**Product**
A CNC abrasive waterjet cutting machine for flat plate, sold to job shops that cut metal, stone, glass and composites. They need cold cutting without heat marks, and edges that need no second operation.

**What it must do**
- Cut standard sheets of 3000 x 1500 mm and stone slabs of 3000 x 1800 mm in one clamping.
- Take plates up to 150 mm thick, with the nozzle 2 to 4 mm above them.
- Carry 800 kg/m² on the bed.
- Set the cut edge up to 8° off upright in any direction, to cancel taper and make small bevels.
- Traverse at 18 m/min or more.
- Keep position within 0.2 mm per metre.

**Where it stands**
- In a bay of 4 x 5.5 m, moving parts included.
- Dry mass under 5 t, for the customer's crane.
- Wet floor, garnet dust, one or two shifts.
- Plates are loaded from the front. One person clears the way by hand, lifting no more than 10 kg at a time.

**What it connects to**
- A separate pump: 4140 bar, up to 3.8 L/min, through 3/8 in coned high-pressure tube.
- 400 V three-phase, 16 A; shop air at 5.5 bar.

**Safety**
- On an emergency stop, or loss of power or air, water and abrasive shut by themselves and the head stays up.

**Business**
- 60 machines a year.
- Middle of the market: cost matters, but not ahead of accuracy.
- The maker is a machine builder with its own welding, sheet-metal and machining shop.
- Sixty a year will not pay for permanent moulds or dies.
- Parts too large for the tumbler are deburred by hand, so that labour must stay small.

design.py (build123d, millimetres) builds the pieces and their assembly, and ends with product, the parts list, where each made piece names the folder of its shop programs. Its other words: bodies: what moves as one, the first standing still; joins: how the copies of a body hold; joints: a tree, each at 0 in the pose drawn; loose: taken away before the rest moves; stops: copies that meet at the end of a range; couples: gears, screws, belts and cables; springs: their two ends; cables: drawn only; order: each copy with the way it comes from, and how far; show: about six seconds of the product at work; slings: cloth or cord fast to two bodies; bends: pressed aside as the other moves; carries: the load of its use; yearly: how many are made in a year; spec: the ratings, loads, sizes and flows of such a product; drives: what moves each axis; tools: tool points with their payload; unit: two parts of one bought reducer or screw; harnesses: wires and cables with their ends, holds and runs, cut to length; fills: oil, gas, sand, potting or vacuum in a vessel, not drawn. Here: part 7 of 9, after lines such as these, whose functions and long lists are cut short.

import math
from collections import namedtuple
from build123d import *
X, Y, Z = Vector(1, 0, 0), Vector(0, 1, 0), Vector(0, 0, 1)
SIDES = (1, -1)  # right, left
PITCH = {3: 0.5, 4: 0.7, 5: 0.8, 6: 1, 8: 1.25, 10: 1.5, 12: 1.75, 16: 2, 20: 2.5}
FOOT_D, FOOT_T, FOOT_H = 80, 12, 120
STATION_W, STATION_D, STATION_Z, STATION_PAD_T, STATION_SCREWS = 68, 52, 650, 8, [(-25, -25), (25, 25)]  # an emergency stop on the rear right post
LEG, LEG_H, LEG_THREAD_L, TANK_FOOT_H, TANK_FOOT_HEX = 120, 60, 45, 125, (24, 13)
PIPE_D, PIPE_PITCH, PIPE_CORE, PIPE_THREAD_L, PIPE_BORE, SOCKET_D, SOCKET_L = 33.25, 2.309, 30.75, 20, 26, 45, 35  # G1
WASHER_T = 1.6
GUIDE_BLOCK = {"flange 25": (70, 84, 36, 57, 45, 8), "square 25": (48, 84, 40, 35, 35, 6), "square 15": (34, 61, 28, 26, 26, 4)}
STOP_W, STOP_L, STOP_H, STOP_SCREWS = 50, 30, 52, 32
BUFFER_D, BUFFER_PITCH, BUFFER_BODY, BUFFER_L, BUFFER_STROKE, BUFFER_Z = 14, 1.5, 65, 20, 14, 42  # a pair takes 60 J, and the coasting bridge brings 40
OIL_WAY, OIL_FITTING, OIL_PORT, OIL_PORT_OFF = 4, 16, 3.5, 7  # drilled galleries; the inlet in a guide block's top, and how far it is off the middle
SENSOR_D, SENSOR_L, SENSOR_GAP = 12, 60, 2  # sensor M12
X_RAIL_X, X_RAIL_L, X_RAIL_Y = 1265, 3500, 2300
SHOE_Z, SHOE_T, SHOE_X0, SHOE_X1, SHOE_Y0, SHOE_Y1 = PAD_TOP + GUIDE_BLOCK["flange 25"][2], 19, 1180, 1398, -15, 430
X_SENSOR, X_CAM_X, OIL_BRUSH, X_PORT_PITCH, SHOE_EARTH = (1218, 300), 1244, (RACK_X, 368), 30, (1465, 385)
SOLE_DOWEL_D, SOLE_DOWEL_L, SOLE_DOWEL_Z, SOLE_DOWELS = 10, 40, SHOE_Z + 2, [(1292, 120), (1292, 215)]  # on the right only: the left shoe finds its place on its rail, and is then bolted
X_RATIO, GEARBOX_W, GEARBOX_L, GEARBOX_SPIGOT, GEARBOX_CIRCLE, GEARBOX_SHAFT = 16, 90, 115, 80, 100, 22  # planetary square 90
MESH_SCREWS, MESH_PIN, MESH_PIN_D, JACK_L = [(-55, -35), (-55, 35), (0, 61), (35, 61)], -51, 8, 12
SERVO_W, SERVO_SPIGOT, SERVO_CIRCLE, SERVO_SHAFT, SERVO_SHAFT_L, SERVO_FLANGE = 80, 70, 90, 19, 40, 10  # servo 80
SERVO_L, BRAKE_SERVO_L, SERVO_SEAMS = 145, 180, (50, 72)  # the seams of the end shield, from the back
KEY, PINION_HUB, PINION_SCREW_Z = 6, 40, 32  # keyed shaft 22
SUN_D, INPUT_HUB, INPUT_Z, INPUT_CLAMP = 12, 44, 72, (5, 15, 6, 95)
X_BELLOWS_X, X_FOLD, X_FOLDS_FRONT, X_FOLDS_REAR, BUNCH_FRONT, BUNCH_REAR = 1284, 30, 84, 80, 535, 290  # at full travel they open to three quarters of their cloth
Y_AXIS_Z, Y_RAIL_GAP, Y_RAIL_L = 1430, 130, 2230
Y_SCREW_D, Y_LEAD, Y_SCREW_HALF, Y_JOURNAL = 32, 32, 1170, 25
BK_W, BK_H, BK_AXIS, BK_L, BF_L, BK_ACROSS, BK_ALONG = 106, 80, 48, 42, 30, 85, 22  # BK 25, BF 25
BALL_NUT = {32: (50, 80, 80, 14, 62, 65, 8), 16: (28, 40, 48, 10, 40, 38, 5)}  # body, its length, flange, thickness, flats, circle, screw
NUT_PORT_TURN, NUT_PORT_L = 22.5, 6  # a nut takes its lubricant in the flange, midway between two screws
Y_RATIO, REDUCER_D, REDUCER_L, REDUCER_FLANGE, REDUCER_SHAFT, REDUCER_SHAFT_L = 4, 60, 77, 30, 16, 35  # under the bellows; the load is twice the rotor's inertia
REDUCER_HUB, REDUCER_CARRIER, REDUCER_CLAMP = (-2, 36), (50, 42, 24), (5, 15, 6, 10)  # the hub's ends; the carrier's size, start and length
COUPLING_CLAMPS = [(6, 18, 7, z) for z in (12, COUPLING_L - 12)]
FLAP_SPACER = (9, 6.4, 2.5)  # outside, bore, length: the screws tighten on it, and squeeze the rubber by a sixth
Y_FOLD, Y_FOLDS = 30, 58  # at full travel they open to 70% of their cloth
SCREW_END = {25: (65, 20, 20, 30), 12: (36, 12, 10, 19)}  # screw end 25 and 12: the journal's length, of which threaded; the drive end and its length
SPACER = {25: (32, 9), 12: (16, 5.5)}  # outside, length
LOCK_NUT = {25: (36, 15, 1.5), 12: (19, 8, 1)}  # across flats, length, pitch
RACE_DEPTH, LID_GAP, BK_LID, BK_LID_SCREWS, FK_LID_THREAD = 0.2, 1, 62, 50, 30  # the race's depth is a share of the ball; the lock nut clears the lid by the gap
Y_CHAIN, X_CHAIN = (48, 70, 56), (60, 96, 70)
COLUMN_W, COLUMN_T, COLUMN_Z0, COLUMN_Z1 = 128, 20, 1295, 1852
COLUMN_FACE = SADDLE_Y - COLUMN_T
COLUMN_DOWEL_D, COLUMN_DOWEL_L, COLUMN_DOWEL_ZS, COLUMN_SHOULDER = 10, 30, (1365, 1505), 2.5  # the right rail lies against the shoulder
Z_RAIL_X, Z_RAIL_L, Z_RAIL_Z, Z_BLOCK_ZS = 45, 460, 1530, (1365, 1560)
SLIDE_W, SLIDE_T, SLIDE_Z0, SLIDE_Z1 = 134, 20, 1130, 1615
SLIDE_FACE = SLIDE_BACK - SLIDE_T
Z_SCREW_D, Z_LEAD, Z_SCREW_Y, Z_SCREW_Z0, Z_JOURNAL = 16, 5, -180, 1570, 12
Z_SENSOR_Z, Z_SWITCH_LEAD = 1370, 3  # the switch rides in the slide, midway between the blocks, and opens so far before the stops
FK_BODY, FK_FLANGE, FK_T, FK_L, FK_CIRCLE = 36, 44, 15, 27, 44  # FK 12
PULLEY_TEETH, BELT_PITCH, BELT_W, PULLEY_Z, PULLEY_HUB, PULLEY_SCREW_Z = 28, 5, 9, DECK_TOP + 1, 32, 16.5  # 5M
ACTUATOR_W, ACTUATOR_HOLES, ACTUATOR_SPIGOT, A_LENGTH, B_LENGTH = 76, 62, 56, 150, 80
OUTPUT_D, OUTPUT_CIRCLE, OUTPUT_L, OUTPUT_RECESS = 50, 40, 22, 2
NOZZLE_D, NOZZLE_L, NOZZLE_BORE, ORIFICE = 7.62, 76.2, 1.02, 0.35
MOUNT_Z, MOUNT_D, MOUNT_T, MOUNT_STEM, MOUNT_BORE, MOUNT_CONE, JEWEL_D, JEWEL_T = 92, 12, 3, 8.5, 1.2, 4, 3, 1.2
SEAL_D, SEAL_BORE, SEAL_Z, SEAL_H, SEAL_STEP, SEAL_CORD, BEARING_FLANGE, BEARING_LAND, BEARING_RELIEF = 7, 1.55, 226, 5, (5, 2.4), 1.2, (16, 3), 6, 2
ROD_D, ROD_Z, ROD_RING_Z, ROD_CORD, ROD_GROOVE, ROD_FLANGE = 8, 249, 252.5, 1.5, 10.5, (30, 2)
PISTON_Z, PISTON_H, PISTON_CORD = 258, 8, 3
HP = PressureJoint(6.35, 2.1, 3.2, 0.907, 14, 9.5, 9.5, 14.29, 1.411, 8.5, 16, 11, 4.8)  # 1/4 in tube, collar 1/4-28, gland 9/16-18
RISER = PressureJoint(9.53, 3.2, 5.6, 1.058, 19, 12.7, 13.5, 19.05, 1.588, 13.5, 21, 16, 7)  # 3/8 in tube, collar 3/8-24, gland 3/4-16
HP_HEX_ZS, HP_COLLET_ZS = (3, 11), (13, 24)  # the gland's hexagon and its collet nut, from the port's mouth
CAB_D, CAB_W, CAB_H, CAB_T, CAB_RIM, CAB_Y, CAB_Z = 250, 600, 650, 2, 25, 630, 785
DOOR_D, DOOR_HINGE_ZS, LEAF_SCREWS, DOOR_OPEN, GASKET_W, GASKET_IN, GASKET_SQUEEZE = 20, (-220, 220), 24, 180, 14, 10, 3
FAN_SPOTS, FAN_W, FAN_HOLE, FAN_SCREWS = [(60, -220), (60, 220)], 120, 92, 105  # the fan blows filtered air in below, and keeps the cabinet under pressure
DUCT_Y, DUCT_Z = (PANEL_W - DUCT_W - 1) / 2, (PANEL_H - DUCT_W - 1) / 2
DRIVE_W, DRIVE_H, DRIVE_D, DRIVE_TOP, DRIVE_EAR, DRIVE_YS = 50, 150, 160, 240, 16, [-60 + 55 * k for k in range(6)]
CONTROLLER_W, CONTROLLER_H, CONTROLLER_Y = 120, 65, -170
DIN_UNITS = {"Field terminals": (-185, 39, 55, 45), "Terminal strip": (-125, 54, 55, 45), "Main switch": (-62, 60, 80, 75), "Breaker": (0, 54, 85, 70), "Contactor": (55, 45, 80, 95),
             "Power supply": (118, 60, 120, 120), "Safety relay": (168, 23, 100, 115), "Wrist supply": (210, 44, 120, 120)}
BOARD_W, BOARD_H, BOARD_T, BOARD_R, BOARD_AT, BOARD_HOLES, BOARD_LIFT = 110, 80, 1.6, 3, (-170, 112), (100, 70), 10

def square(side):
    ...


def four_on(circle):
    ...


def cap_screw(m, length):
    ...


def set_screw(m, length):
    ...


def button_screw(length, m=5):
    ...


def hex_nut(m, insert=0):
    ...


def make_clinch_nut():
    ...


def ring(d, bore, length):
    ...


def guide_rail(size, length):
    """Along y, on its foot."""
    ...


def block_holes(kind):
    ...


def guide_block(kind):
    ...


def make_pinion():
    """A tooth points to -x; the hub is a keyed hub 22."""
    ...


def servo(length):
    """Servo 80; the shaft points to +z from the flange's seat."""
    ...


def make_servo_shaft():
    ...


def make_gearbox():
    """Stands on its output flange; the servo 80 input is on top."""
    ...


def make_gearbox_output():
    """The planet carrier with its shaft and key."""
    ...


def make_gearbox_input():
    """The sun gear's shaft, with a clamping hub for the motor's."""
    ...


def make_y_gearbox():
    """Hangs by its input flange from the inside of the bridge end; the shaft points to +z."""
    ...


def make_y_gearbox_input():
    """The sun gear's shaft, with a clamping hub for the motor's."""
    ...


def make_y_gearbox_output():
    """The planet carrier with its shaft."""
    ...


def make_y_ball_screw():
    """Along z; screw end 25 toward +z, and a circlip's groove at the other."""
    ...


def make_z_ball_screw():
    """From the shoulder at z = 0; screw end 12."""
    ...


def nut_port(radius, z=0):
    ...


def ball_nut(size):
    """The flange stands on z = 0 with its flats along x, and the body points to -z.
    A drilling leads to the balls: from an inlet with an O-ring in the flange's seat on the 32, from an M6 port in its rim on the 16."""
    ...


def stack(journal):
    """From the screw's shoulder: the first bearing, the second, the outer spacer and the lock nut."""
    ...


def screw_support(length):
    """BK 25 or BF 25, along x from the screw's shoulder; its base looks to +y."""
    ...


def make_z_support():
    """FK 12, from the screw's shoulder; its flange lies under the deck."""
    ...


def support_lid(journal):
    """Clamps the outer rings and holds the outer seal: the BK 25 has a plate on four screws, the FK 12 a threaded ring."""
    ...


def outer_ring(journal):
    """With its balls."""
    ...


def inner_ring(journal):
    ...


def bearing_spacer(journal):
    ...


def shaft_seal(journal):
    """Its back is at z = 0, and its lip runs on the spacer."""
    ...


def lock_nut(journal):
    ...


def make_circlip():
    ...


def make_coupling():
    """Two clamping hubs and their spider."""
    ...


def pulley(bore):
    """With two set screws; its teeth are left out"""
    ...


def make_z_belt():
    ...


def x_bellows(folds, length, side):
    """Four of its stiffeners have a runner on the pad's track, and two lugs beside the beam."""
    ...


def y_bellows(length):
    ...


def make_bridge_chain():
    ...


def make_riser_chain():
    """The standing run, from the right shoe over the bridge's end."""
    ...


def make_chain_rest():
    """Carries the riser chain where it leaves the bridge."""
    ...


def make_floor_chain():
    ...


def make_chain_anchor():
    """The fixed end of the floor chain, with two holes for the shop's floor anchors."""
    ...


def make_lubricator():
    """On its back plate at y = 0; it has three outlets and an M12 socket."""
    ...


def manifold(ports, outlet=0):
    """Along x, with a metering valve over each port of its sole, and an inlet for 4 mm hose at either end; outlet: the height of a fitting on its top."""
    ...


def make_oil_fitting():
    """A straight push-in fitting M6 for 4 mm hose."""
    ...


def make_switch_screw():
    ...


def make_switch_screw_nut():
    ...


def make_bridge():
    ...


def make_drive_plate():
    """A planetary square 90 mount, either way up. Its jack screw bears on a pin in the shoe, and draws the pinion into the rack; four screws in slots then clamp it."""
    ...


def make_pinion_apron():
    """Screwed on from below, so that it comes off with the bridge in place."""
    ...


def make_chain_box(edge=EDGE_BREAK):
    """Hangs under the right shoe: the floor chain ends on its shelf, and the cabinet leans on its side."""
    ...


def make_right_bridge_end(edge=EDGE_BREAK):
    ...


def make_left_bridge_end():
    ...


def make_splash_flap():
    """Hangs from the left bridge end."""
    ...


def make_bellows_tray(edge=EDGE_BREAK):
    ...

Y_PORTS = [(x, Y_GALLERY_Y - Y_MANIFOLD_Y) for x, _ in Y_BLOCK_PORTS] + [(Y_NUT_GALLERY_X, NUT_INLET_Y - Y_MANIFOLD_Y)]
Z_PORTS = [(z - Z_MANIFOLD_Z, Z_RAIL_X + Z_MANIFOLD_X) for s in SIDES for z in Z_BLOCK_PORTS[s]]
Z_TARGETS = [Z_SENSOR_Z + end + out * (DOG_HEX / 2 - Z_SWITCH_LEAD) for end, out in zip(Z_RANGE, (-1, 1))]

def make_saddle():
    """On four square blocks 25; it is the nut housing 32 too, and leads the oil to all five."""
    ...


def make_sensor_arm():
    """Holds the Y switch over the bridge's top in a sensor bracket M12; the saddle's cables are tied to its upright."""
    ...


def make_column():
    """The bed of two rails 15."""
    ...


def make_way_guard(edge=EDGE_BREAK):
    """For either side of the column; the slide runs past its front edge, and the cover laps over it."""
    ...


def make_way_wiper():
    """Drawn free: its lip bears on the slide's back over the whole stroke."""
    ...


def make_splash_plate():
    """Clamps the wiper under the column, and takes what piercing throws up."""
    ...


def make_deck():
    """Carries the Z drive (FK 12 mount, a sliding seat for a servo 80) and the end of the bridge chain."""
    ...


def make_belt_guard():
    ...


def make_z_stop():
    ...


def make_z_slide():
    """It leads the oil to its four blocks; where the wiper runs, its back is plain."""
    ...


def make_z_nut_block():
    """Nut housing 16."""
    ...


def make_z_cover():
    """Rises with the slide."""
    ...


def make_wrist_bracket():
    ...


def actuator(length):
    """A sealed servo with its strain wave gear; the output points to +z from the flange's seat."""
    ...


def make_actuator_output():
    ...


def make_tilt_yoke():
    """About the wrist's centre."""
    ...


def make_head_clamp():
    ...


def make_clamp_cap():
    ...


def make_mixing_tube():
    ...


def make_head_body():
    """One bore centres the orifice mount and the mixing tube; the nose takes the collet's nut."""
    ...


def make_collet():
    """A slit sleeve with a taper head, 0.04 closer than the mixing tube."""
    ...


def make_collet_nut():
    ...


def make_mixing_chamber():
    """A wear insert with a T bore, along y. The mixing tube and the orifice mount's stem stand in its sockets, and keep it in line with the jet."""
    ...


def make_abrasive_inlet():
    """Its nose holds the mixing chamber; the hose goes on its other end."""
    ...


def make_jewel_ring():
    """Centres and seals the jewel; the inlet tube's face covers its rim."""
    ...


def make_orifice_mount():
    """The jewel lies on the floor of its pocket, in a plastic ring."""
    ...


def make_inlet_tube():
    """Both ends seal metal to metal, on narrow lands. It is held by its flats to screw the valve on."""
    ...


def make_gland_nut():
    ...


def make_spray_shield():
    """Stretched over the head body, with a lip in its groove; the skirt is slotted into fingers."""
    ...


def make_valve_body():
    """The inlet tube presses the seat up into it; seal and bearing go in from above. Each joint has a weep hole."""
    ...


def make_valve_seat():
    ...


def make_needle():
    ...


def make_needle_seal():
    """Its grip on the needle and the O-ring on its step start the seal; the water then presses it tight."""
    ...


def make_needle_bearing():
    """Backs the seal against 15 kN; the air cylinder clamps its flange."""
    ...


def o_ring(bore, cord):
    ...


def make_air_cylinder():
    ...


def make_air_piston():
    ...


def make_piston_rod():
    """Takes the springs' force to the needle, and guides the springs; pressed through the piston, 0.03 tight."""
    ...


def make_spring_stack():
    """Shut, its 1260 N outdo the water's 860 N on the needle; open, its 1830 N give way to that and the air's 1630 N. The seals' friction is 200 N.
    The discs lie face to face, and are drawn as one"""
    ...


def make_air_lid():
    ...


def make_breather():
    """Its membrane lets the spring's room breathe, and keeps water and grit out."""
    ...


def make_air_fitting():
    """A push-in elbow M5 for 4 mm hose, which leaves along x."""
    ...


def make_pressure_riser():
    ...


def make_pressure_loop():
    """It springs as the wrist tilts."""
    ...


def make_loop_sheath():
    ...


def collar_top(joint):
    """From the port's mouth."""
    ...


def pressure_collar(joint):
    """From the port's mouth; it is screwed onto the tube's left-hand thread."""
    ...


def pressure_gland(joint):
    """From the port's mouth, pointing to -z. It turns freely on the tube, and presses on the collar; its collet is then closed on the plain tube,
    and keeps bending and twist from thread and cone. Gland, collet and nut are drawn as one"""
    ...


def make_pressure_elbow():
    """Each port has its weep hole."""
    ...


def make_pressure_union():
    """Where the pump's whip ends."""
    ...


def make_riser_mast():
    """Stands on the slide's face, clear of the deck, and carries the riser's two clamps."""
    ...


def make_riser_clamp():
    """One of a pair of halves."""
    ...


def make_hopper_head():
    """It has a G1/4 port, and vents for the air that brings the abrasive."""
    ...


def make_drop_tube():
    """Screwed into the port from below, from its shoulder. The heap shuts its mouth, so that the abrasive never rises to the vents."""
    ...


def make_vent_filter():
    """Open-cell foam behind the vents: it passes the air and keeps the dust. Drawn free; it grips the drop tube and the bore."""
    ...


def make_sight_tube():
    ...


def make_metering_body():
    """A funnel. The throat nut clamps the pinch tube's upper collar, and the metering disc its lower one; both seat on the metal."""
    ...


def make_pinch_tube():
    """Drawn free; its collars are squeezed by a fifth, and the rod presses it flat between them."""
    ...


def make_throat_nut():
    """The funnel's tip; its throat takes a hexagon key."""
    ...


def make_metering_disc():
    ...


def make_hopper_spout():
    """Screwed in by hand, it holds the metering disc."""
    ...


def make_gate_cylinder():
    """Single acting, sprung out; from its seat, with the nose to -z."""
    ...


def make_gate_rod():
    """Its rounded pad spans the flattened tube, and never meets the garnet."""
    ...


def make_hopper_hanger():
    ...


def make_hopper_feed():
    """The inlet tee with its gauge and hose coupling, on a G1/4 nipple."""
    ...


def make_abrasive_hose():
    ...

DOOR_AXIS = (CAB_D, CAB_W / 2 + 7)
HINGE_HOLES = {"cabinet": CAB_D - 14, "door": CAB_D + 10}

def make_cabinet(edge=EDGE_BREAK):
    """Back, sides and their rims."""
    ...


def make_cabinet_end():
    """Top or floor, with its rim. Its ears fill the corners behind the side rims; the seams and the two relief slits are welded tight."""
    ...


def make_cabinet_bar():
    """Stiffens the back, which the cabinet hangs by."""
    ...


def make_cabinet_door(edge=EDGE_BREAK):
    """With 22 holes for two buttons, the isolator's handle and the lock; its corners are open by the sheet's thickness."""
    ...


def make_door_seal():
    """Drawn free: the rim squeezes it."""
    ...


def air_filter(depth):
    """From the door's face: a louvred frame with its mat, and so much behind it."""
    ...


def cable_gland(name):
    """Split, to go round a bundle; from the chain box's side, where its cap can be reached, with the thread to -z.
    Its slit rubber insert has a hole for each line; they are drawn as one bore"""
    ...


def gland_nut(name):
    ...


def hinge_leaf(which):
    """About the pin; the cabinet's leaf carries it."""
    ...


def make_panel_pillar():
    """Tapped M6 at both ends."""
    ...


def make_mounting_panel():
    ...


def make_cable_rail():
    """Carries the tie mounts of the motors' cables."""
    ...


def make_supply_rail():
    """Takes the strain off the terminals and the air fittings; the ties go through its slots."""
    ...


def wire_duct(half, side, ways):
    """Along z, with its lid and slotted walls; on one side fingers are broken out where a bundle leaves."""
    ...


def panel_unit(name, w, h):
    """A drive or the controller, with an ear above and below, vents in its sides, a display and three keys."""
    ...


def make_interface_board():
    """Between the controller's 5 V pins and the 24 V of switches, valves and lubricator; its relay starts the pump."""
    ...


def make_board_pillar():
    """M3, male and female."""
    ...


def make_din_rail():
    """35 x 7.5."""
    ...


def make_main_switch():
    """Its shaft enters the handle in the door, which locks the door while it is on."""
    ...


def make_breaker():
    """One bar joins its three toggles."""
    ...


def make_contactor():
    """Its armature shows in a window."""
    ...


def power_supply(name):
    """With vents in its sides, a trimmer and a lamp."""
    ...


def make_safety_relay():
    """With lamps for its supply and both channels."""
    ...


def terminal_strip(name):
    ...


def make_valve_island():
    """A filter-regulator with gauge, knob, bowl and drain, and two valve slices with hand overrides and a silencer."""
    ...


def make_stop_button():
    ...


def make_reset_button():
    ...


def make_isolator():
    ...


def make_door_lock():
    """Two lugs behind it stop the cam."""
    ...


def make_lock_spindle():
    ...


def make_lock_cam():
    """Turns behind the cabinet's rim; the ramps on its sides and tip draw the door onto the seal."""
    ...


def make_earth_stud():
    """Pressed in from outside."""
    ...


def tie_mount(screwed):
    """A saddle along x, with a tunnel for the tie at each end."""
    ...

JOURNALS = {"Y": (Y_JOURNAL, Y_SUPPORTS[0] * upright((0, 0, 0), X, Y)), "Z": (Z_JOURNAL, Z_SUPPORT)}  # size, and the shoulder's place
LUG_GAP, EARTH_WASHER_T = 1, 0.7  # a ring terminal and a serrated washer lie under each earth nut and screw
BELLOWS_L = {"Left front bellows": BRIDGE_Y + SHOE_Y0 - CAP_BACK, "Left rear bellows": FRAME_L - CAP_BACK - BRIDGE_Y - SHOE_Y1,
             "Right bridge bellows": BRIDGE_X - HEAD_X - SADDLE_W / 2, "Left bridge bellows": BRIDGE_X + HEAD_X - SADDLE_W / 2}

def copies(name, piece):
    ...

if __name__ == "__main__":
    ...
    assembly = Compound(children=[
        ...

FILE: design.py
        *copies("Pinion apron", make_pinion_apron()),  # Pinion apron
        *copies("Apron screw", cap_screw(6, 100)),  # Apron screw
        *copies("Drive plate", make_drive_plate()),  # Drive plate
        *copies("Jack pin", ring(MESH_PIN_D, 0, 30)),  # Jack pin
        *copies("Jack screw", set_screw(6, JACK_L)),  # Jack screw
        *copies("Drive plate washer", ring(16, 8.4, WASHER_T)),  # Drive plate washer
        *copies("Drive plate screw", cap_screw(8, 30)),  # Drive plate screw
        *copies("Gearbox", make_gearbox()),  # Gearbox
        *copies("Gearbox output", make_gearbox_output()),  # Gearbox output
        *copies("Gearbox input", make_gearbox_input()),  # Gearbox input
        *copies("Input screw", cap_screw(5, 20)),  # Input screw
        *copies("Gearbox screw", cap_screw(6, 20)),  # Gearbox screw
        *copies("Pinion", make_pinion()),  # Pinion
        *copies("Pinion screw", set_screw(5, 8)),  # Pinion screw
        *copies("X motor", servo(SERVO_L)),  # X motor
        *copies("X motor shaft", make_servo_shaft()),  # X motor shaft
        *copies("Motor screw", cap_screw(6, 20)),  # Motor screw
        *copies("Left front bellows", x_bellows(X_FOLDS_FRONT, BELLOWS_L["Left front bellows"], -1)),  # Left front bellows
        *copies("Left rear bellows", x_bellows(X_FOLDS_REAR, BELLOWS_L["Left rear bellows"], -1)),  # Left rear bellows
        *copies("Right front bellows", x_bellows(X_FOLDS_FRONT, BUNCH_FRONT, 1)),  # Right front bellows
        *copies("Right rear bellows", x_bellows(X_FOLDS_REAR, BUNCH_REAR, 1)),  # Right rear bellows
        *copies("Bridge", make_bridge()),  # Bridge
        *copies("Sole bolt", cap_screw(12, 40)),  # Sole bolt
        *copies("Sole dowel", ring(SOLE_DOWEL_D, 0, SOLE_DOWEL_L)),  # Sole dowel
        *copies("Y rail", guide_rail(25, Y_RAIL_L)),  # Y rail
        *copies("Y rail screw", cap_screw(6, 25)),  # Y rail screw
        *copies("Y block", guide_block("square 25")),  # Y block
        *copies("Y ball screw", make_y_ball_screw()),  # Y ball screw
        *copies("Y ball nut", ball_nut(32)),  # Y ball nut
        *copies("Y nut screw", cap_screw(8, 30)),  # Y nut screw
        *copies("Fixed support", screw_support(BK_L)),  # Fixed support
        *copies("Y bearing outer", outer_ring(Y_JOURNAL)),  # Y bearing outer
        *copies("Y bearing inner", inner_ring(Y_JOURNAL)),  # Y bearing inner
        *copies("Y spacer", bearing_spacer(Y_JOURNAL)),  # Y spacer

        *copies("Y shaft seal", shaft_seal(Y_JOURNAL)),  # Y shaft seal
        *copies("Y support lid", support_lid(Y_JOURNAL)),  # Y support lid
        *copies("Support lid screw", cap_screw(5, 12)),  # Support lid screw
        *copies("Y lock nut", lock_nut(Y_JOURNAL)),  # Y lock nut
        *copies("Floating support", screw_support(BF_L)),  # Floating support
        *copies("Floating bearing outer", outer_ring(Y_JOURNAL)),  # Floating bearing outer
        *copies("Floating bearing inner", inner_ring(Y_JOURNAL)),  # Floating bearing inner
        *copies("Circlip", make_circlip()),  # Circlip
        *copies("Support screw", cap_screw(10, 75)),  # Support screw
        *copies("Coupling", make_coupling()),  # Coupling
        *copies("Coupling screw", cap_screw(6, 20)),  # Coupling screw
        *copies("Y motor", servo(SERVO_L)),  # Y motor
        *copies("Y motor shaft", make_servo_shaft()),  # Y motor shaft
        *copies("Y motor screw", cap_screw(6, 30)),  # Y motor screw
        *copies("Y gearbox", make_y_gearbox()),  # Y gearbox
        *copies("Y gearbox input", make_y_gearbox_input()),  # Y gearbox input
        *copies("Y gearbox output", make_y_gearbox_output()),  # Y gearbox output
        *copies("Right bridge end", make_right_bridge_end()),  # Right bridge end
        *copies("Left bridge end", make_left_bridge_end()),  # Left bridge end
        *copies("Bridge end screw", cap_screw(8, 20)),  # Bridge end screw
        *copies("Chain rest", make_chain_rest()),  # Chain rest
        *copies("Chain rest screw", cap_screw(5, 12)),  # Chain rest screw
        *copies("Splash flap", make_splash_flap()),  # Splash flap
        *copies("Flap spacer", ring(*FLAP_SPACER)),  # Flap spacer
        *copies("Flap washer", ring(12, 6.4, WASHER_T)),  # Flap washer
        *copies("Flap screw", button_screw(10, 6)),  # Flap screw
        *copies("Bellows tray", make_bellows_tray()),  # Bellows tray
        *copies("Tray screw", button_screw(10)),  # Tray screw
        *copies("Right bridge bellows", y_bellows(BELLOWS_L["Right bridge bellows"])),  # Right bridge bellows
        *copies("Left bridge bellows", y_bellows(BELLOWS_L["Left bridge bellows"])),  # Left bridge bellows
        *copies("Lubricator", make_lubricator()),  # Lubricator
        *copies("Lubricator screw", cap_screw(6, 16)),  # Lubricator screw
        *copies("Chain box", make_chain_box()),  # Chain box
        *copies("Chain box nut", make_clinch_nut()),  # Chain box nut
        *copies("Chain box screw", cap_screw(6, 20)),  # Chain box screw
        *copies("Chain anchor", make_chain_anchor()),  # Chain anchor
        *copies("Floor chain", make_floor_chain()),  # Floor chain
        *copies("Floor chain screw", cap_screw(6, 10)),  # Floor chain screw
        *copies("Shelf screw", cap_screw(6, 12)),  # Shelf screw
        *copies("Riser chain", make_riser_chain()),  # Riser chain
        *copies("Bridge chain", make_bridge_chain()),  # Bridge chain
        *copies("Chain screw", cap_screw(6, 12)),  # Chain screw
        *copies("Saddle", make_saddle()),  # Saddle
        *copies("Saddle screw", cap_screw(6, 60)),  # Saddle screw
        *copies("Y manifold", manifold(Y_PORTS)),  # Y manifold
        *copies("Sensor arm", make_sensor_arm()),  # Sensor arm
        *copies("Sensor arm screw", cap_screw(5, 12)),  # Sensor arm screw
        *copies("Column", make_column()),  # Column
        *copies("Column screw", cap_screw(8, 25)),  # Column screw
        *copies("Column dowel", ring(COLUMN_DOWEL_D, 0, COLUMN_DOWEL_L)),  # Column dowel
        *copies("Deck", make_deck()),  # Deck
        *copies("Deck screw", cap_screw(8, 25)),  # Deck screw
        *copies("Z rail", guide_rail(15, Z_RAIL_L)),  # Z rail
        *copies("Z rail screw", cap_screw(4, 20)),  # Z rail screw
        *copies("Z block", guide_block("square 15")),  # Z block
        *copies("Z stop", make_z_stop()),  # Z stop
        *copies("Z stop screw", cap_screw(6, 25)),  # Z stop screw
        *copies("Way guard", make_way_guard()),  # Way guard
        *copies("Way guard screw", button_screw(10, 4)),  # Way guard screw
        *copies("Way wiper", make_way_wiper()),  # Way wiper
        *copies("Splash plate", make_splash_plate()),  # Splash plate
        *copies("Wiper spacer", ring(*FLAP_SPACER)),  # Wiper spacer
        *copies("Wiper screw", button_screw(16, 6)),  # Wiper screw
        *copies("Z ball screw", make_z_ball_screw()),  # Z ball screw
        *copies("Z support", make_z_support()),  # Z support
        *copies("Z bearing outer", outer_ring(Z_JOURNAL)),  # Z bearing outer
        *copies("Z bearing inner", inner_ring(Z_JOURNAL)),  # Z bearing inner
        *copies("Z spacer", bearing_spacer(Z_JOURNAL)),  # Z spacer
        *copies("Z shaft seal", shaft_seal(Z_JOURNAL)),  # Z shaft seal
        *copies("Z support lid", support_lid(Z_JOURNAL)),  # Z support lid
        *copies("Z lock nut", lock_nut(Z_JOURNAL)),  # Z lock nut
        *copies("Z support screw", cap_screw(4, 20)),  # Z support screw
        *copies("Z ball nut", ball_nut(16)),  # Z ball nut
        *copies("Z nut screw", cap_screw(5, 20)),  # Z nut screw
        *copies("Z nut block", make_z_nut_block()),  # Z nut block
        *copies("Nut block screw", cap_screw(5, 45)),  # Nut block screw
        *copies("Z motor", servo(BRAKE_SERVO_L)),  # Z motor
        *copies("Z motor shaft", make_servo_shaft()),  # Z motor shaft
        *copies("Z motor screw", cap_screw(6, 30)),  # Z motor screw
        *copies("Z motor nut", hex_nut(6)),  # Z motor nut
        *copies("Motor pulley", pulley(SERVO_SHAFT)),  # Motor pulley
        *copies("Screw pulley", pulley(10)),  # Screw pulley
        *copies("Pulley screw", set_screw(4, 6)),  # Pulley screw
        *copies("Z belt", make_z_belt()),  # Z belt
        *copies("Belt guard", make_belt_guard()),  # Belt guard
        *copies("Belt guard screw", cap_screw(4, 12)),  # Belt guard screw
        *copies("Z slide", make_z_slide()),  # Z slide
        *copies("Slide screw", cap_screw(4, 20)),  # Slide screw
        *copies("Switch screw", make_switch_screw()),  # Switch screw
        *copies("Switch screw nut", make_switch_screw_nut()),  # Switch screw nut
        *copies("Z manifold", manifold(Z_PORTS, OIL_FITTING)),  # Z manifold
        *copies("Slide plug", set_screw(4, 5)),  # Slide plug
        *copies("Oil fitting", make_oil_fitting()),  # Oil fitting
        *copies("Z cover", make_z_cover()),  # Z cover
        *copies("Cover screw", button_screw(16)),  # Cover screw
        *copies("Wrist bracket", make_wrist_bracket()),  # Wrist bracket
        *copies("Wrist screw", cap_screw(8, 30)),  # Wrist screw
        *copies("A actuator", actuator(A_LENGTH)),  # A actuator
        *copies("A output", make_actuator_output()),  # A output
        *copies("B actuator", actuator(B_LENGTH)),  # B actuator
        *copies("B output", make_actuator_output()),  # B output
        *copies("Actuator screw", cap_screw(5, 20)),  # Actuator screw
        *copies("Tilt yoke", make_tilt_yoke()),  # Tilt yoke
        *copies("Yoke screw", cap_screw(4, 16)),  # Yoke screw
        *copies("Head clamp", make_head_clamp()),  # Head clamp
        *copies("Clamp fixing screw", cap_screw(4, 20)),  # Clamp fixing screw
        *copies("Clamp cap", make_clamp_cap()),  # Clamp cap
        *copies("Clamp screw", cap_screw(6, 30)),  # Clamp screw
        *copies("Mixing tube", make_mixing_tube()),  # Mixing tube
        *copies("Head body", make_head_body()),  # Head body
        *copies("Collet", make_collet()),  # Collet
        *copies("Collet nut", make_collet_nut()),  # Collet nut
        *copies("Mixing chamber", make_mixing_chamber()),  # Mixing chamber
        *copies("Abrasive inlet", make_abrasive_inlet()),  # Abrasive inlet
        *copies("Orifice mount", make_orifice_mount()),  # Orifice mount
        *copies("Jewel", ring(JEWEL_D, ORIFICE, JEWEL_T)),  # Jewel
        *copies("Jewel ring", make_jewel_ring()),  # Jewel ring
        *copies("Inlet tube", make_inlet_tube()),  # Inlet tube
        *copies("Gland nut", make_gland_nut()),  # Gland nut
        *copies("Spray shield", make_spray_shield()),  # Spray shield
        *copies("Valve body", make_valve_body()),  # Valve body
        *copies("Valve seat", make_valve_seat()),  # Valve seat
        *copies("Needle", make_needle()),  # Needle
        *copies("Needle seal", make_needle_seal()),  # Needle seal
        *copies("Needle bearing", make_needle_bearing()),  # Needle bearing
        *copies("Air cylinder", make_air_cylinder()),  # Air cylinder
        *copies("Air piston", make_air_piston()),  # Air piston
        *copies("Piston rod", make_piston_rod()),  # Piston rod
        *copies("Piston ring", o_ring(56.5, PISTON_CORD)),  # Piston ring
        *copies("Rod ring", o_ring(ROD_D, ROD_CORD)),  # Rod ring
        *copies("Seal ring", o_ring(SEAL_STEP[0], SEAL_CORD)),  # Seal ring
        *copies("Spring stack", make_spring_stack()),  # Spring stack
        *copies("Air fitting", make_air_fitting()),  # Air fitting
        *copies("Air lid", make_air_lid()),  # Air lid
        *copies("Breather", make_breather()),  # Breather
        *copies("Pressure loop", make_pressure_loop()),  # Pressure loop
        *copies("Loop sheath", make_loop_sheath()),  # Loop sheath
        *copies("Pressure elbow", make_pressure_elbow()),  # Pressure elbow
        *copies("Elbow screw", cap_screw(6, 65)),  # Elbow screw
        *copies("Pressure riser", make_pressure_riser()),  # Pressure riser
        *copies("Pressure union", make_pressure_union()),  # Pressure union
        *copies("Pressure gland", pressure_gland(HP)),  # Pressure gland
        *copies("Pressure collar", pressure_collar(HP)),  # Pressure collar
        *copies("Riser gland", pressure_gland(RISER)),  # Riser gland
        *copies("Riser collar", pressure_collar(RISER)),  # Riser collar
        *copies("Riser mast", make_riser_mast()),  # Riser mast
        *copies("Mast screw", cap_screw(8, 40)),  # Mast screw
        *copies("Riser clamp", make_riser_clamp()),  # Riser clamp
        *copies("Riser clamp screw", cap_screw(6, 45)),  # Riser clamp screw
        *copies("Hopper head", make_hopper_head()),  # Hopper head
        *copies("Sight tube", make_sight_tube()),  # Sight tube
        *copies("Metering body", make_metering_body()),  # Metering body
        *copies("Metering disc", make_metering_disc()),  # Metering disc
        *copies("Pinch tube", make_pinch_tube()),  # Pinch tube
        *copies("Throat nut", make_throat_nut()),  # Throat nut
        *copies("Hopper spout", make_hopper_spout()),  # Hopper spout
        *copies("Hopper feed", make_hopper_feed()),  # Hopper feed
        *copies("Drop tube", make_drop_tube()),  # Drop tube
        *copies("Vent filter", make_vent_filter()),  # Vent filter
        *copies("Gate cylinder", make_gate_cylinder()),  # Gate cylinder
        *copies("Gate rod", make_gate_rod()),  # Gate rod
        *copies("Hopper hanger", make_hopper_hanger()),  # Hopper hanger
        *copies("Hanger screw", cap_screw(5, 16)),  # Hanger screw
        *copies("Hopper screw", cap_screw(5, 16)),  # Hopper screw
        *copies("Abrasive hose", make_abrasive_hose()),  # Abrasive hose
        *copies("Cabinet", make_cabinet()),  # Cabinet
        *copies("Cabinet end", make_cabinet_end()),  # Cabinet end
        *copies("Cabinet bar", make_cabinet_bar()),  # Cabinet bar
        *copies("Cabinet bolt", cap_screw(8, 25)),  # Cabinet bolt
        *copies("Cabinet screw", cap_screw(6, 20)),  # Cabinet screw
        *copies("Axes gland", cable_gland("Axes gland")),  # Axes gland
        *copies("Axes gland nut", gland_nut("Axes gland")),  # Axes gland nut
        *copies("Supply gland", cable_gland("Supply gland")),  # Supply gland
        *copies("Supply gland nut", gland_nut("Supply gland")),  # Supply gland nut
        *copies("Panel pillar", make_panel_pillar()),  # Panel pillar
        *copies("Pillar screw", cap_screw(6, 10)),  # Pillar screw
        *copies("Mounting panel", make_mounting_panel()),  # Mounting panel
        *copies("Panel screw", cap_screw(6, 10)),  # Panel screw
        *copies("Left duct", wire_duct(DUCT_Z, 1, [BOARD_AT[1] - 5])),  # Left duct
        *copies("Right duct", wire_duct(DUCT_Z, 1, [-228])),  # Right duct
        *copies("Top duct", wire_duct(DUCT_Y, 1, [CONTROLLER_Y + 48, *DRIVE_YS])),  # Top duct
        *copies("Bottom duct", wire_duct(DUCT_Y, -1, [y - 8 for y, *_ in DIN_UNITS.values()])),  # Bottom duct
        *copies("Servo drive", panel_unit("Servo drive", DRIVE_W, DRIVE_H)),  # Servo drive
        *copies("Wrist drive", panel_unit("Wrist drive", DRIVE_W, DRIVE_H)),  # Wrist drive
        *copies("Controller", panel_unit("Controller", CONTROLLER_W, CONTROLLER_H)),  # Controller
        *copies("Cable rail", make_cable_rail()),  # Cable rail
        *copies("Supply rail", make_supply_rail()),  # Supply rail
        *copies("Drive screw", button_screw(8)),  # Drive screw
        *copies("DIN rail", make_din_rail()),  # DIN rail
        *copies("DIN rail screw", button_screw(6)),  # DIN rail screw
        *copies("Main switch", make_main_switch()),  # Main switch
        *copies("Breaker", make_breaker()),  # Breaker
        *copies("Contactor", make_contactor()),  # Contactor
        *copies("Safety relay", make_safety_relay()),  # Safety relay
        *copies("Power supply", power_supply("Power supply")),  # Power supply
        *copies("Wrist supply", power_supply("Wrist supply")),  # Wrist supply
        *copies("Terminal strip", terminal_strip("Terminal strip")),  # Terminal strip
        *copies("Field terminals", terminal_strip("Field terminals")),  # Field terminals
        *copies("Valve island", make_valve_island()),  # Valve island
        *copies("Island stud", make_earth_stud()),  # Island stud
        *copies("Island nut", hex_nut(6)),  # Island nut
        *copies("Board pillar", make_board_pillar()),  # Board pillar
        *copies("Interface board", make_interface_board()),  # Interface board
        *copies("Board screw", cap_screw(3, 6)),  # Board screw
        *copies("Cabinet door", make_cabinet_door()),  # Cabinet door
        *copies("Door seal", make_door_seal()),  # Door seal
        *copies("Cabinet leaf", hinge_leaf("cabinet")),  # Cabinet leaf
        *copies("Door leaf", hinge_leaf("door")),  # Door leaf
        *copies("Leaf screw", button_screw(8)),  # Leaf screw
        *copies("Filter fan", air_filter(40)),  # Filter fan
        *copies("Outlet filter", air_filter(12)),  # Outlet filter
        *copies("Filter screw", button_screw(8, 4)),  # Filter screw
        *copies("Stop button", make_stop_button()),  # Stop button
        *copies("Reset button", make_reset_button()),  # Reset button
        *copies("Isolator", make_isolator()),  # Isolator
        *copies("Door lock", make_door_lock()),  # Door lock
        *copies("Lock spindle", make_lock_spindle()),  # Lock spindle
        *copies("Lock cam", make_lock_cam()),  # Lock cam
        *copies("Lock screw", button_screw(10, 6)),  # Lock screw
        *copies("Device nut", ring(30, 22, 8)),  # Device nut
        *copies("Earth stud", make_earth_stud()),  # Earth stud
        *copies("Earth nut", hex_nut(6)),  # Earth nut
        *copies("Earth screw", cap_screw(6, 12)),  # Earth screw
        *copies("Earth washer", ring(11, 6.4, EARTH_WASHER_T)),  # Earth washer
        *copies("Tie base", tie_mount(False)),  # Tie base
        *copies("Tie mount", tie_mount(True)),  # Tie mount
        *copies("Tie screw", button_screw(10)),  # Tie screw
    ])


# ======== Product ========

STEEL, STAINLESS, HARD, ALUMINIUM = "mild steel S235", "stainless steel 304", "stainless steel 17-4PH", "aluminium 6061-T6"  # 17-4PH is bought aged to H1025
PALE, SILVER, GREY, SLATE, DARK = "#c9cbc4 paint", "#b4b2b4 paint", "#8a8585 paint", "#5f666e paint", "#4b4f55 paint"
BLACK, BLUE, CABINET_GREY = "black paint", "#17769a paint", "#9a9798 paint"
X_GUIDE, Y_GUIDE, Z_GUIDE = f"linear guide 25, rail {X_RAIL_L} with flange blocks", f"linear guide 25, rail {Y_RAIL_L} with square blocks", f"linear guide 15, rail {Z_RAIL_L} with square blocks"
RACK_SET, GEARBOX = "rack and pinion set, module 2, 24 teeth, hardened and ground", f"planetary gearbox square 90, {X_RATIO}:1, 3 arcmin"
Y_GEARBOX = f"planetary gearbox 60 with servo 80 input, {Y_RATIO}:1"
Y_SCREW, Z_SCREW = "ball screw 32 x 32 with flanged nut", "ball screw 16 x 5 with flanged nut"
SUPPORT_UNITS = {"Y": "fixed screw support BK 25 with two angular contact ball bearings 7205", "Z": "fixed screw support FK 12 with two angular contact ball bearings 7001"}
FLOATING_UNIT = "floating screw support BF 25 with ball bearing 6205"
SERVO = "servo motor 80, 400 V 750 W, 2.4 N m, with absolute encoder"
BRAKE_SERVO = "servo motor 80, 400 V 750 W, 2.4 N m, with absolute encoder and spring brake"
A_UNIT, B_UNIT = "strain wave servo actuator 100:1, 48 V 100 W, 11 N m, with absolute encoder", "strain wave servo actuator 100:1, 48 V 50 W, 8 N m, with absolute encoder"
GATE_UNIT, DOOR_HINGE, DOOR_LOCK = "air cylinder 20 x 10, single acting, sprung out with 40 N", "cabinet hinge 180 degrees", "quarter-turn cabinet lock 22 mm"
SERVO_TORQUE, SERVO_PEAK, EFFICIENCY, TRAVERSE = 2.4, 7.2, 0.9, 338  # N m, N m, and 20.3 m/min in mm/s
AIR_BAR, WATER_BAR, BED_LOAD = 5.5, 4140, 1000  # the load in kg/m2


def made(folder, material, finish, *threads, **more):
    return {"folder": folder, "material": material, "finish": finish, **({"threads": list(threads)} if threads else {}), **more}


def bought(name, finish, grams, *threads, **more):
    return {"bought": name, "finish": finish, "grams": grams, **({"threads": list(threads)} if threads else {}), **more}


def male(d, pitch, start, run):
    return {"male": True, "d": d, "pitch": pitch, "from": list(Vector(start)), "to": list(Vector(start) + run)}


def female(d, pitch, start, run):
    return {**male(d, pitch, start, run), "male": False}


def port(mouth, along, joint=HP):
    return female(joint.gland, joint.gland_pitch, mouth, along * joint.gland_l)


def tube_thread(tip, along, joint):
    return {**male(joint.d, joint.pitch, tip, along * joint.thread_l), "left": True}


def collar_thread(joint):
    return {**female(joint.d, joint.pitch, Z * collar_top(joint), -Z * joint.collar_l), "left": True}


def gland_thread(joint):
    return male(joint.gland, joint.gland_pitch, Z * HP_HEX_ZS[0], Z * (0.5 - joint.gland_l - HP_HEX_ZS[0]))


def block_threads(kind):
    _, _, top, _, _, m = GUIDE_BLOCK[kind]
    return [female(m, PITCH[m], (x, y, top), -Z * 1.6 * m) for x, y in block_holes(kind)]


def clamp_thread(clamp):
    m, x, _, z = clamp
    return female(m, PITCH[m], (x, -0.75, z), -Y * 15)


def pulley_threads(bore):
    return [female(4, PITCH[4], way * bore / 2 + Z * PULLEY_SCREW_Z, way * (PULLEY_HUB - bore) / 2) for way in (X, Y)]


def leaf_threads(which):
    return [female(5, PITCH[5], (HINGE_HOLES[which] - DOOR_AXIS[0], CAB_W / 2 - DOOR_AXIS[1], a * LEAF_SCREWS / 2), Y * 7) for a in SIDES]


def end_thread(journal, shoulder):
    length, threaded, *_ = SCREW_END[journal]
    return male(journal, LOCK_NUT[journal][2], Z * (shoulder + length), -Z * threaded)


def support_parts(axis, outer, inner, spacer, seal, lid, nut, *lid_thread):
    """The parts of a fixed support, by their grams."""
    unit, journal = SUPPORT_UNITS[axis], JOURNALS[axis][0]
    _, length, pitch = LOCK_NUT[journal]
    return {f"{axis} bearing outer": bought(unit, "steel", outer), f"{axis} bearing inner": bought(unit, "steel", inner), f"{axis} spacer": bought(unit, "steel", spacer),
            f"{axis} shaft seal": bought(unit, "black rubber", seal, material="rubber"), f"{axis} support lid": bought(unit, "blackened steel", lid, *lid_thread),
            f"{axis} lock nut": bought(f"self-locking bearing nut M{journal} x {pitch}", "blackened steel", nut, female(journal, pitch, (0, 0, 0), Z * length))}


def way_cover(size, grams):
    """Its end frames hold by self-adhesive hook-and-loop tape."""
    return bought(f"pleated way cover {size}", "#222226 fabric", grams, material="fabric")


def energy_chain(size, finish, grams):
    return bought(f"energy chain {size[1]} x {size[0]}, links of {size[2]}", finish, grams, material="PA6-GF30")


OUTPUT_THREADS = [female(4, PITCH[4], (x, y, OUTPUT_L), -Z * 10) for x, y in four_on(OUTPUT_CIRCLE)]
FK_LID_L = SPACER[Z_JOURNAL][1] - LID_GAP
DEVICE_THREAD = male(22, 1.5, (0, 0, 0), -Z * 14)
FILTER_THREADS = [female(4, PITCH[4], (u, v, 0), Z * 8) for u, v in square(FAN_SCREWS)]
BRUSH_THREADS = [female(8, 1, (s * OIL_BRUSH[0], OIL_BRUSH[1], SHOE_T), -Z * SHOE_T) for s in SIDES]

PIECES = {
    "Post": made("post", STEEL, SLATE),
    "Post pad": made("post_pad", STEEL, PALE),
    "Toe": made("toe", STEEL, DARK),
    "Toe boss": made("toe_boss", STEEL, DARK),
    "Side beam": made("side_beam", STEEL, SILVER),
    "Side chord": made("side_chord", STEEL, DARK),
    "Upright": made("upright", STEEL, DARK),
    "Outer skin": made("outer_skin", STEEL, SILVER),
    "Inner skin": made("inner_skin", STEEL, DARK),
    "Right rail pad": made("right_rail_pad", STEEL, SILVER),
    "Left rail pad": made("left_rail_pad", STEEL, SILVER),
    "Cross member": made("cross_member", STEEL, PALE),
    "Cross flange": made("cross_flange", STEEL, PALE),
    "Cross dowel": {"bought": "ISO2338 10x30"},
    "Cross bolt": {"bought": "ISO4762 M10x30"},
    "End cap": made("end_cap", STEEL, SLATE),
    "Cap tab": made("cap_tab", STEEL, SLATE),
    "Cap screw": {"bought": "ISO4762 M8x20"},
    "Station pad": made("station_pad", STEEL, SLATE),
    "Stop station": bought("case for one 22 mm button, IP66, with cable gland", "yellow plastic", 110, female(22, 1.5, Z * STATION_D, -Z * 14)),
    "Station screw": {"bought": "ISO4762 M4x12 A2"},
    "Frame foot": bought("levelling foot M20 x 120, pad 80", "zinc steel", 700, male(20, 2.5, Z * FOOT_T, Z * (FOOT_H - FOOT_T - 14))),
    "Frame foot nut": {"bought": "ISO4032 M20"},
    "Tank floor": made("tank_floor", STEEL, PALE),
    "Tank front": made("tank_front", STEEL, PALE),
    "Tank back": made("tank_back", STEEL, PALE),
    "Tank side": made("tank_side", STEEL, PALE),
    "Tank corner": made("tank_corner", STEEL, PALE),
    "Fork tube": made("fork_tube", STEEL, PALE),
    "Floor bearer": made("floor_bearer", STEEL, PALE),
    "Tank leg": made("tank_leg", STEEL, PALE),
    "Tank foot": bought("levelling foot M20 x 100 with hexagon, pad 80, 40 kN", "zinc steel", 720, male(20, 2.5, Z * TANK_FOOT_H, Z * (FOOT_T + TANK_FOOT_HEX[1] - TANK_FOOT_H))),
    "Tank foot nut": {"bought": "ISO4032 M20"},
    "Tank socket": made("tank_socket", STEEL, PALE, female(PIPE_D, PIPE_PITCH, Z * SOCKET_L, -Z * PIPE_THREAD_L)),
    "Overflow": bought("swivel overflow of 1 in pipe fittings with union", "zinc steel", 2400, male(PIPE_D, PIPE_PITCH, (0, 0, 0), -Y * 18)),
    "Drain valve": bought("ball valve G1 with hose tail 25", "brass", 800, male(PIPE_D, PIPE_PITCH, (0, 0, 0), -Y * 18)),
    "Earth bar": made("earth_bar", STEEL, PALE),
    "Stand foot": made("stand_foot", STEEL, PALE),
    "Stand leg": made("stand_leg", STEEL, PALE),
    "Stand beam": made("stand_beam", STEEL, PALE),
    "Wear plate": made("wear_plate", "structural steel S355", "dark steel"),
    "Side liner": made("side_liner", "structural steel S355", "dark steel"),
    "Right front liner": made("right_front_liner", "structural steel S355", "dark steel"),
    "Left front liner": made("left_front_liner", "structural steel S355", "dark steel"),
    "Gap plate": made("gap_plate", "structural steel S355", "dark steel"),
    "Beam shield": made("beam_shield", "structural steel S355", "dark steel"),
    "Slat carrier": made("slat_carrier", STEEL, "zinc steel"),
    "Carrier pad": made("carrier_pad", STEEL, PALE),
    "Carrier bolt": {"bought": "ISO4762 M10x16 A4"},
    "Slat": made("slat", "galvanised steel DX51D", "dark steel"),
    "Workpiece": bought("aluminium plate 1700 x 1400 x 25", "polished aluminium", 160000, material=ALUMINIUM, prop=True),
    "Level pump": bought("air-driven submersible pump with float valve, 5.5 bar", "grey plastic", 4200),

    "Wash gun": bought("wash-down gun with quick coupling", "dark grey plastic", 450),
    "Gun hose": bought("braided water hose 11 x 7", "#a8843c rubber", 220, material="rubber"),
    "Drain hose": bought("water hose 32 x 25", "#8d8078 rubber", 1300, material="rubber"),
    "Hose clip": bought("worm drive hose clip DIN 3017, 25 to 40", STAINLESS, 20),
    "Hose stop": bought("clamp-on hose stop ball 50", "dark grey rubber", 70, material="rubber"),
    "Pump plug": bought("coupling plug DN 7.2 with push-in 8", "brass", 50),
    "Gun plug": bought("quick coupling plug DN 7.2 with hose ferrule", "brass", 45),
    "Mains plug": bought("plug IEC 60309, 16 A, three poles and earth, IP44", "red plastic", 140),
    "Air cock": bought("lockable venting air cock G1/4 with push-in 8 and coupling plug DN 7.2", "nickel", 190),
    "Data plug": bought("moulded plug M12, X-coded", "black plastic", 18),
    "Stop plug": bought("moulded plug M12, 8 pins, A-coded", "yellow plastic", 18),
    "Splash guard": made("splash_guard", STAINLESS, STAINLESS),
    "Guard skirt": made("guard_skirt", "rubber EPDM", "dark grey rubber"),
    "Skirt strip": made("skirt_strip", STAINLESS, STAINLESS),
    "Skirt rivet": {"bought": "RIVET 4x7"},
    "Guard bracket": made("guard_bracket", ALUMINIUM, BLACK),
    "Guard screw": {"bought": "ISO7380 M5x10 A2"},
    "X rail": bought(X_GUIDE, "steel", 11100),
    "X rail screw": {"bought": "ISO4762 M6x25"},
    "X block": bought(X_GUIDE, "steel", 600, *block_threads("flange 25")),
    "Rack": bought(RACK_SET, "steel", 14200),
    "Rack screw": {"bought": "ISO4762 M6x30"},
    "Stop block": made("stop_block", STEEL, "blackened steel", female(BUFFER_D, BUFFER_PITCH, Z * BUFFER_Z, -Y * STOP_L)),
    "Stop screw": {"bought": "ISO4762 M8x30"},
    "Buffer": bought("hydraulic shock absorber M14 x 1.5, stroke 14, 30 J", "blackened steel", 60, male(BUFFER_D, BUFFER_PITCH, (0, 0, 0), -Z * BUFFER_BODY)),
    "Buffer nut": bought("lock nut M14 x 1.5, 17 across flats", "blackened steel", 5, female(BUFFER_D, BUFFER_PITCH, (0, 0, 0), Z * 6)),
    "Switch cam": made("switch_cam", STEEL, "zinc steel"),
    "Cam screw": {"bought": "ISO10642 M4x12"},
    "End switch": bought("inductive proximity switch M12, range 4 mm, 24 V, normally closed", "nickel", 25, male(SENSOR_D, 1, Z * 1, Z * (SENSOR_L - 4))),
    "Switch nut": {"bought": "ISO4035 M12x1"},
    "Right shoe": made("right_shoe", STEEL, GREY, BRUSH_THREADS[0], female(SENSOR_D, 1, (*X_SENSOR, SHOE_T), -Z * SHOE_T)),
    "Left shoe": made("left_shoe", STEEL, GREY, BRUSH_THREADS[1]),
    "Shoe screw": {"bought": "ISO4762 M8x20"},
    "X manifold": bought("oil manifold with two metering valves and an outlet", "brass", 380),
    "Manifold screw": {"bought": "ISO4762 M5x30"},
    "Gallery plug": {"bought": "ISO4026 M5x6"},
    "Oil brush": bought("oil brush M8 x 1 with metering valve", "brass", 18, male(8, 1, (0, 0, 0), -Z * SHOE_T)),
    "Pinion apron": made("pinion_apron", ALUMINIUM, GREY),
    "Apron screw": {"bought": "ISO4762 M6x100"},
    "Drive plate": made("drive_plate", STEEL, "zinc steel"),
    "Jack pin": {"bought": "ISO2338 8x30"},
    "Jack screw": {"bought": "ISO4026 M6x12"},
    "Drive plate washer": {"bought": "ISO7089 M8"},
    "Drive plate screw": {"bought": "ISO4762 M8x30"},
    "Gearbox": bought(GEARBOX, "aluminium", 2700, *[female(6, 1, (x, y, GEARBOX_L), -Z * 14) for x, y in four_on(SERVO_CIRCLE)]),
    "Gearbox output": bought(GEARBOX, "steel", 800),
    "Gearbox input": bought(GEARBOX, "steel", 370, clamp_thread(INPUT_CLAMP)),
    "Input screw": {"bought": "ISO4762 M5x20"},
    "Gearbox screw": {"bought": "ISO4762 M6x20"},
    "Pinion": bought(RACK_SET, "steel", 350, female(5, PITCH[5], (0, -PINION_HUB / 2, PINION_SCREW_Z), Y * 9)),
    "Pinion screw": {"bought": "ISO4026 M5x8"},
    "X motor": bought(SERVO, BLACK, 2300),
    "X motor shaft": bought(SERVO, "steel", 600),
    "Motor screw": {"bought": "ISO4762 M6x20 A2"},
    "Left front bellows": way_cover(f"X front, {X_FOLDS_FRONT} folds of {X_FOLD}", 3400),
    "Left rear bellows": way_cover(f"X rear, {X_FOLDS_REAR} folds of {X_FOLD}", 3300),
    "Right front bellows": way_cover(f"X front, {X_FOLDS_FRONT} folds of {X_FOLD}", 3400),
    "Right rear bellows": way_cover(f"X rear, {X_FOLDS_REAR} folds of {X_FOLD}", 3300),
    "Bridge": made("bridge", "cast iron GJL-300", GREY),
    "Sole bolt": {"bought": "ISO4762 M12x40"},
    "Sole dowel": {"bought": "ISO2338 10x40"},
    "Y rail": bought(Y_GUIDE, "steel", 7100),
    "Y rail screw": {"bought": "ISO4762 M6x25"},
    "Y block": bought(Y_GUIDE, "steel", 500, *block_threads("square 25")),
    "Y ball screw": bought(Y_SCREW, "steel", 14500, end_thread(Y_JOURNAL, Y_SCREW_HALF)),
    "Y ball nut": bought(Y_SCREW, "steel", 1000),
    "Y nut screw": {"bought": "ISO4762 M8x30"},
    "Fixed support": bought(SUPPORT_UNITS["Y"], "blackened steel", 1800, *[female(5, PITCH[5], (BK_L, y, z), -X * 10) for y, z in square(BK_LID_SCREWS)]),
    **support_parts("Y", 95, 35, 22, 5, 115, 75),
    "Support lid screw": {"bought": "ISO4762 M5x12"},
    "Floating support": bought(FLOATING_UNIT, "blackened steel", 1300),
    "Floating bearing outer": bought(FLOATING_UNIT, "steel", 95),
    "Floating bearing inner": bought(FLOATING_UNIT, "steel", 35),
    "Circlip": bought("circlip DIN 471 25 x 1.2", "blackened steel", 2, material="spring steel", flexible=True),
    "Support screw": {"bought": "ISO4762 M10x75"},
    "Coupling": bought("jaw coupling 24 with clamping hubs, bores 20 and 16", "aluminium", 330, *map(clamp_thread, COUPLING_CLAMPS)),
    "Coupling screw": {"bought": "ISO4762 M6x20"},
    "Y motor": bought(SERVO, GREY, 2300),
    "Y motor shaft": bought(SERVO, "steel", 600),
    "Y motor screw": {"bought": "ISO4762 M6x30 A2"},
    "Y gearbox": bought(Y_GEARBOX, "aluminium", 750, *[female(6, 1, (x, y, 0), Z * 14) for x, y in four_on(SERVO_CIRCLE)]),
    "Y gearbox input": bought(Y_GEARBOX, "steel", 340, clamp_thread(REDUCER_CLAMP)),
    "Y gearbox output": bought(Y_GEARBOX, "steel", 400),
    "Right bridge end": made("right_bridge_end", STEEL, SILVER),
    "Left bridge end": made("left_bridge_end", STEEL, SILVER),
    "Bridge end screw": {"bought": "ISO4762 M8x20"},
    "Chain rest": made("chain_rest", STAINLESS, STAINLESS),
    "Chain rest screw": {"bought": "ISO4762 M5x12"},
    "Splash flap": made("splash_flap", "rubber EPDM", "#7d7a78 rubber"),
    "Flap spacer": bought("spacer sleeve 9 x 6.4 x 2.5", STAINLESS, 0.6),
    "Flap washer": {"bought": "ISO7089 M6 A2"},
    "Flap screw": {"bought": "ISO7380 M6x10 A2"},
    "Bellows tray": made("bellows_tray", STAINLESS, GREY),
    "Tray screw": {"bought": "ISO7380 M5x10 A2"},
    "Right bridge bellows": way_cover(f"Y, {Y_FOLDS} folds of {Y_FOLD}", 1400),
    "Left bridge bellows": way_cover(f"Y, {Y_FOLDS} folds of {Y_FOLD}", 1400),
    "Lubricator": bought("automatic lubricator 24 V 10 W, 0.5 litre", "grey plastic", 1500),
    "Lubricator screw": {"bought": "ISO4762 M6x16"},
    "Chain box": made("chain_box", STAINLESS, STAINLESS),
    "Chain box nut": {"bought": "CLINCH M6"},
    "Chain box screw": {"bought": "ISO4762 M6x20"},
    "Chain anchor": made("chain_anchor", STEEL, "zinc steel"),
    "Floor chain": energy_chain(X_CHAIN, "grey plastic", 6800),
    "Floor chain screw": {"bought": "ISO4762 M6x10"},
    "Shelf screw": {"bought": "ISO4762 M6x12"},
    "Riser chain": energy_chain(Y_CHAIN, "dark grey plastic", 2700),
    "Bridge chain": energy_chain(Y_CHAIN, "dark grey plastic", 2200),
    "Chain screw": {"bought": "ISO4762 M6x12"},
    "Saddle": made("saddle", ALUMINIUM, BLACK),
    "Saddle screw": {"bought": "ISO4762 M6x60"},
    "Y manifold": bought("oil manifold with five metering valves", "brass", 850),
    "Sensor arm": made("sensor_arm", STAINLESS, STAINLESS),
    "Sensor arm screw": {"bought": "ISO4762 M5x12"},
    "Column": made("column", ALUMINIUM, BLACK, *[female(10, PITCH[10], (0, COLUMN_FACE, z), Y * COLUMN_T) for z in Z_TARGETS]),
    "Column screw": {"bought": "ISO4762 M8x25"},
    "Column dowel": {"bought": "ISO2338 10x30"},
    "Deck": made("deck", ALUMINIUM, BLACK),
    "Deck screw": {"bought": "ISO4762 M8x25"},
    "Z rail": bought(Z_GUIDE, "steel", 660),
    "Z rail screw": {"bought": "ISO4762 M4x20"},
    "Z block": bought(Z_GUIDE, "steel", 180, *block_threads("square 15")),
    "Z stop": made("z_stop", STAINLESS, STAINLESS),
    "Z stop screw": {"bought": "ISO4762 M6x25"},
    "Way guard": made("way_guard", STAINLESS, STAINLESS),
    "Way guard screw": {"bought": "ISO7380 M4x10 A2"},
    "Way wiper": made("way_wiper", "rubber PU", "black rubber"),
    "Splash plate": made("splash_plate", STAINLESS, STAINLESS),
    "Wiper spacer": bought("spacer sleeve 9 x 6.4 x 2.5", STAINLESS, 0.6),
    "Wiper screw": {"bought": "ISO7380 M6x16 A2"},
    "Z ball screw": bought(Z_SCREW, "steel", 450, end_thread(Z_JOURNAL, 0)),
    "Z support": bought(SUPPORT_UNITS["Z"], "blackened steel", 170, female(FK_LID_THREAD, 1, Z * FK_L, Z * (stack(Z_JOURNAL)[2] - FK_L))),
    **support_parts("Z", 16, 6, 4, 1, 12, 12, male(FK_LID_THREAD, 1, Z * stack(Z_JOURNAL)[2], Z * FK_LID_L)),
    "Z support screw": {"bought": "ISO4762 M4x20"},
    "Z ball nut": bought(Z_SCREW, "steel", 220, female(6, 1, nut_port(BALL_NUT[16][2] / 2, BALL_NUT[16][3] / 2), -nut_port(NUT_PORT_L))),
    "Z nut screw": {"bought": "ISO4762 M5x20"},
    "Z nut block": made("z_nut_block", ALUMINIUM, BLACK),
    "Nut block screw": {"bought": "ISO4762 M5x45"},
    "Z motor": bought(BRAKE_SERVO, BLACK, 3100),
    "Z motor shaft": bought(BRAKE_SERVO, "steel", 600),
    "Z motor screw": {"bought": "ISO4762 M6x30"},
    "Z motor nut": {"bought": "ISO4032 M6"},
    "Motor pulley": bought("timing pulley 5M, 28 teeth, bore 19", "aluminium", 55, *pulley_threads(SERVO_SHAFT)),
    "Screw pulley": bought("timing pulley 5M, 28 teeth, bore 10", "aluminium", 65, *pulley_threads(10)),
    "Pulley screw": {"bought": "ISO4026 M4x6"},
    "Z belt": bought("timing belt 410-5M-9", "black rubber", 15, material="rubber"),
    "Belt guard": made("belt_guard", "PA12", "black plastic"),
    "Belt guard screw": {"bought": "ISO4762 M4x12"},
    "Z slide": made("z_slide", ALUMINIUM, BLACK, female(SENSOR_D, 1, (0, SLIDE_FACE, Z_SENSOR_Z), Y * SLIDE_T)),
    "Slide screw": {"bought": "ISO4762 M4x20 A2"},
    "Switch screw": {"bought": "ISO4017 M10x20"},
    "Switch screw nut": {"bought": "ISO4035 M10"},
    "Z manifold": bought("oil manifold with four metering valves and a metered outlet", "aluminium", 480),
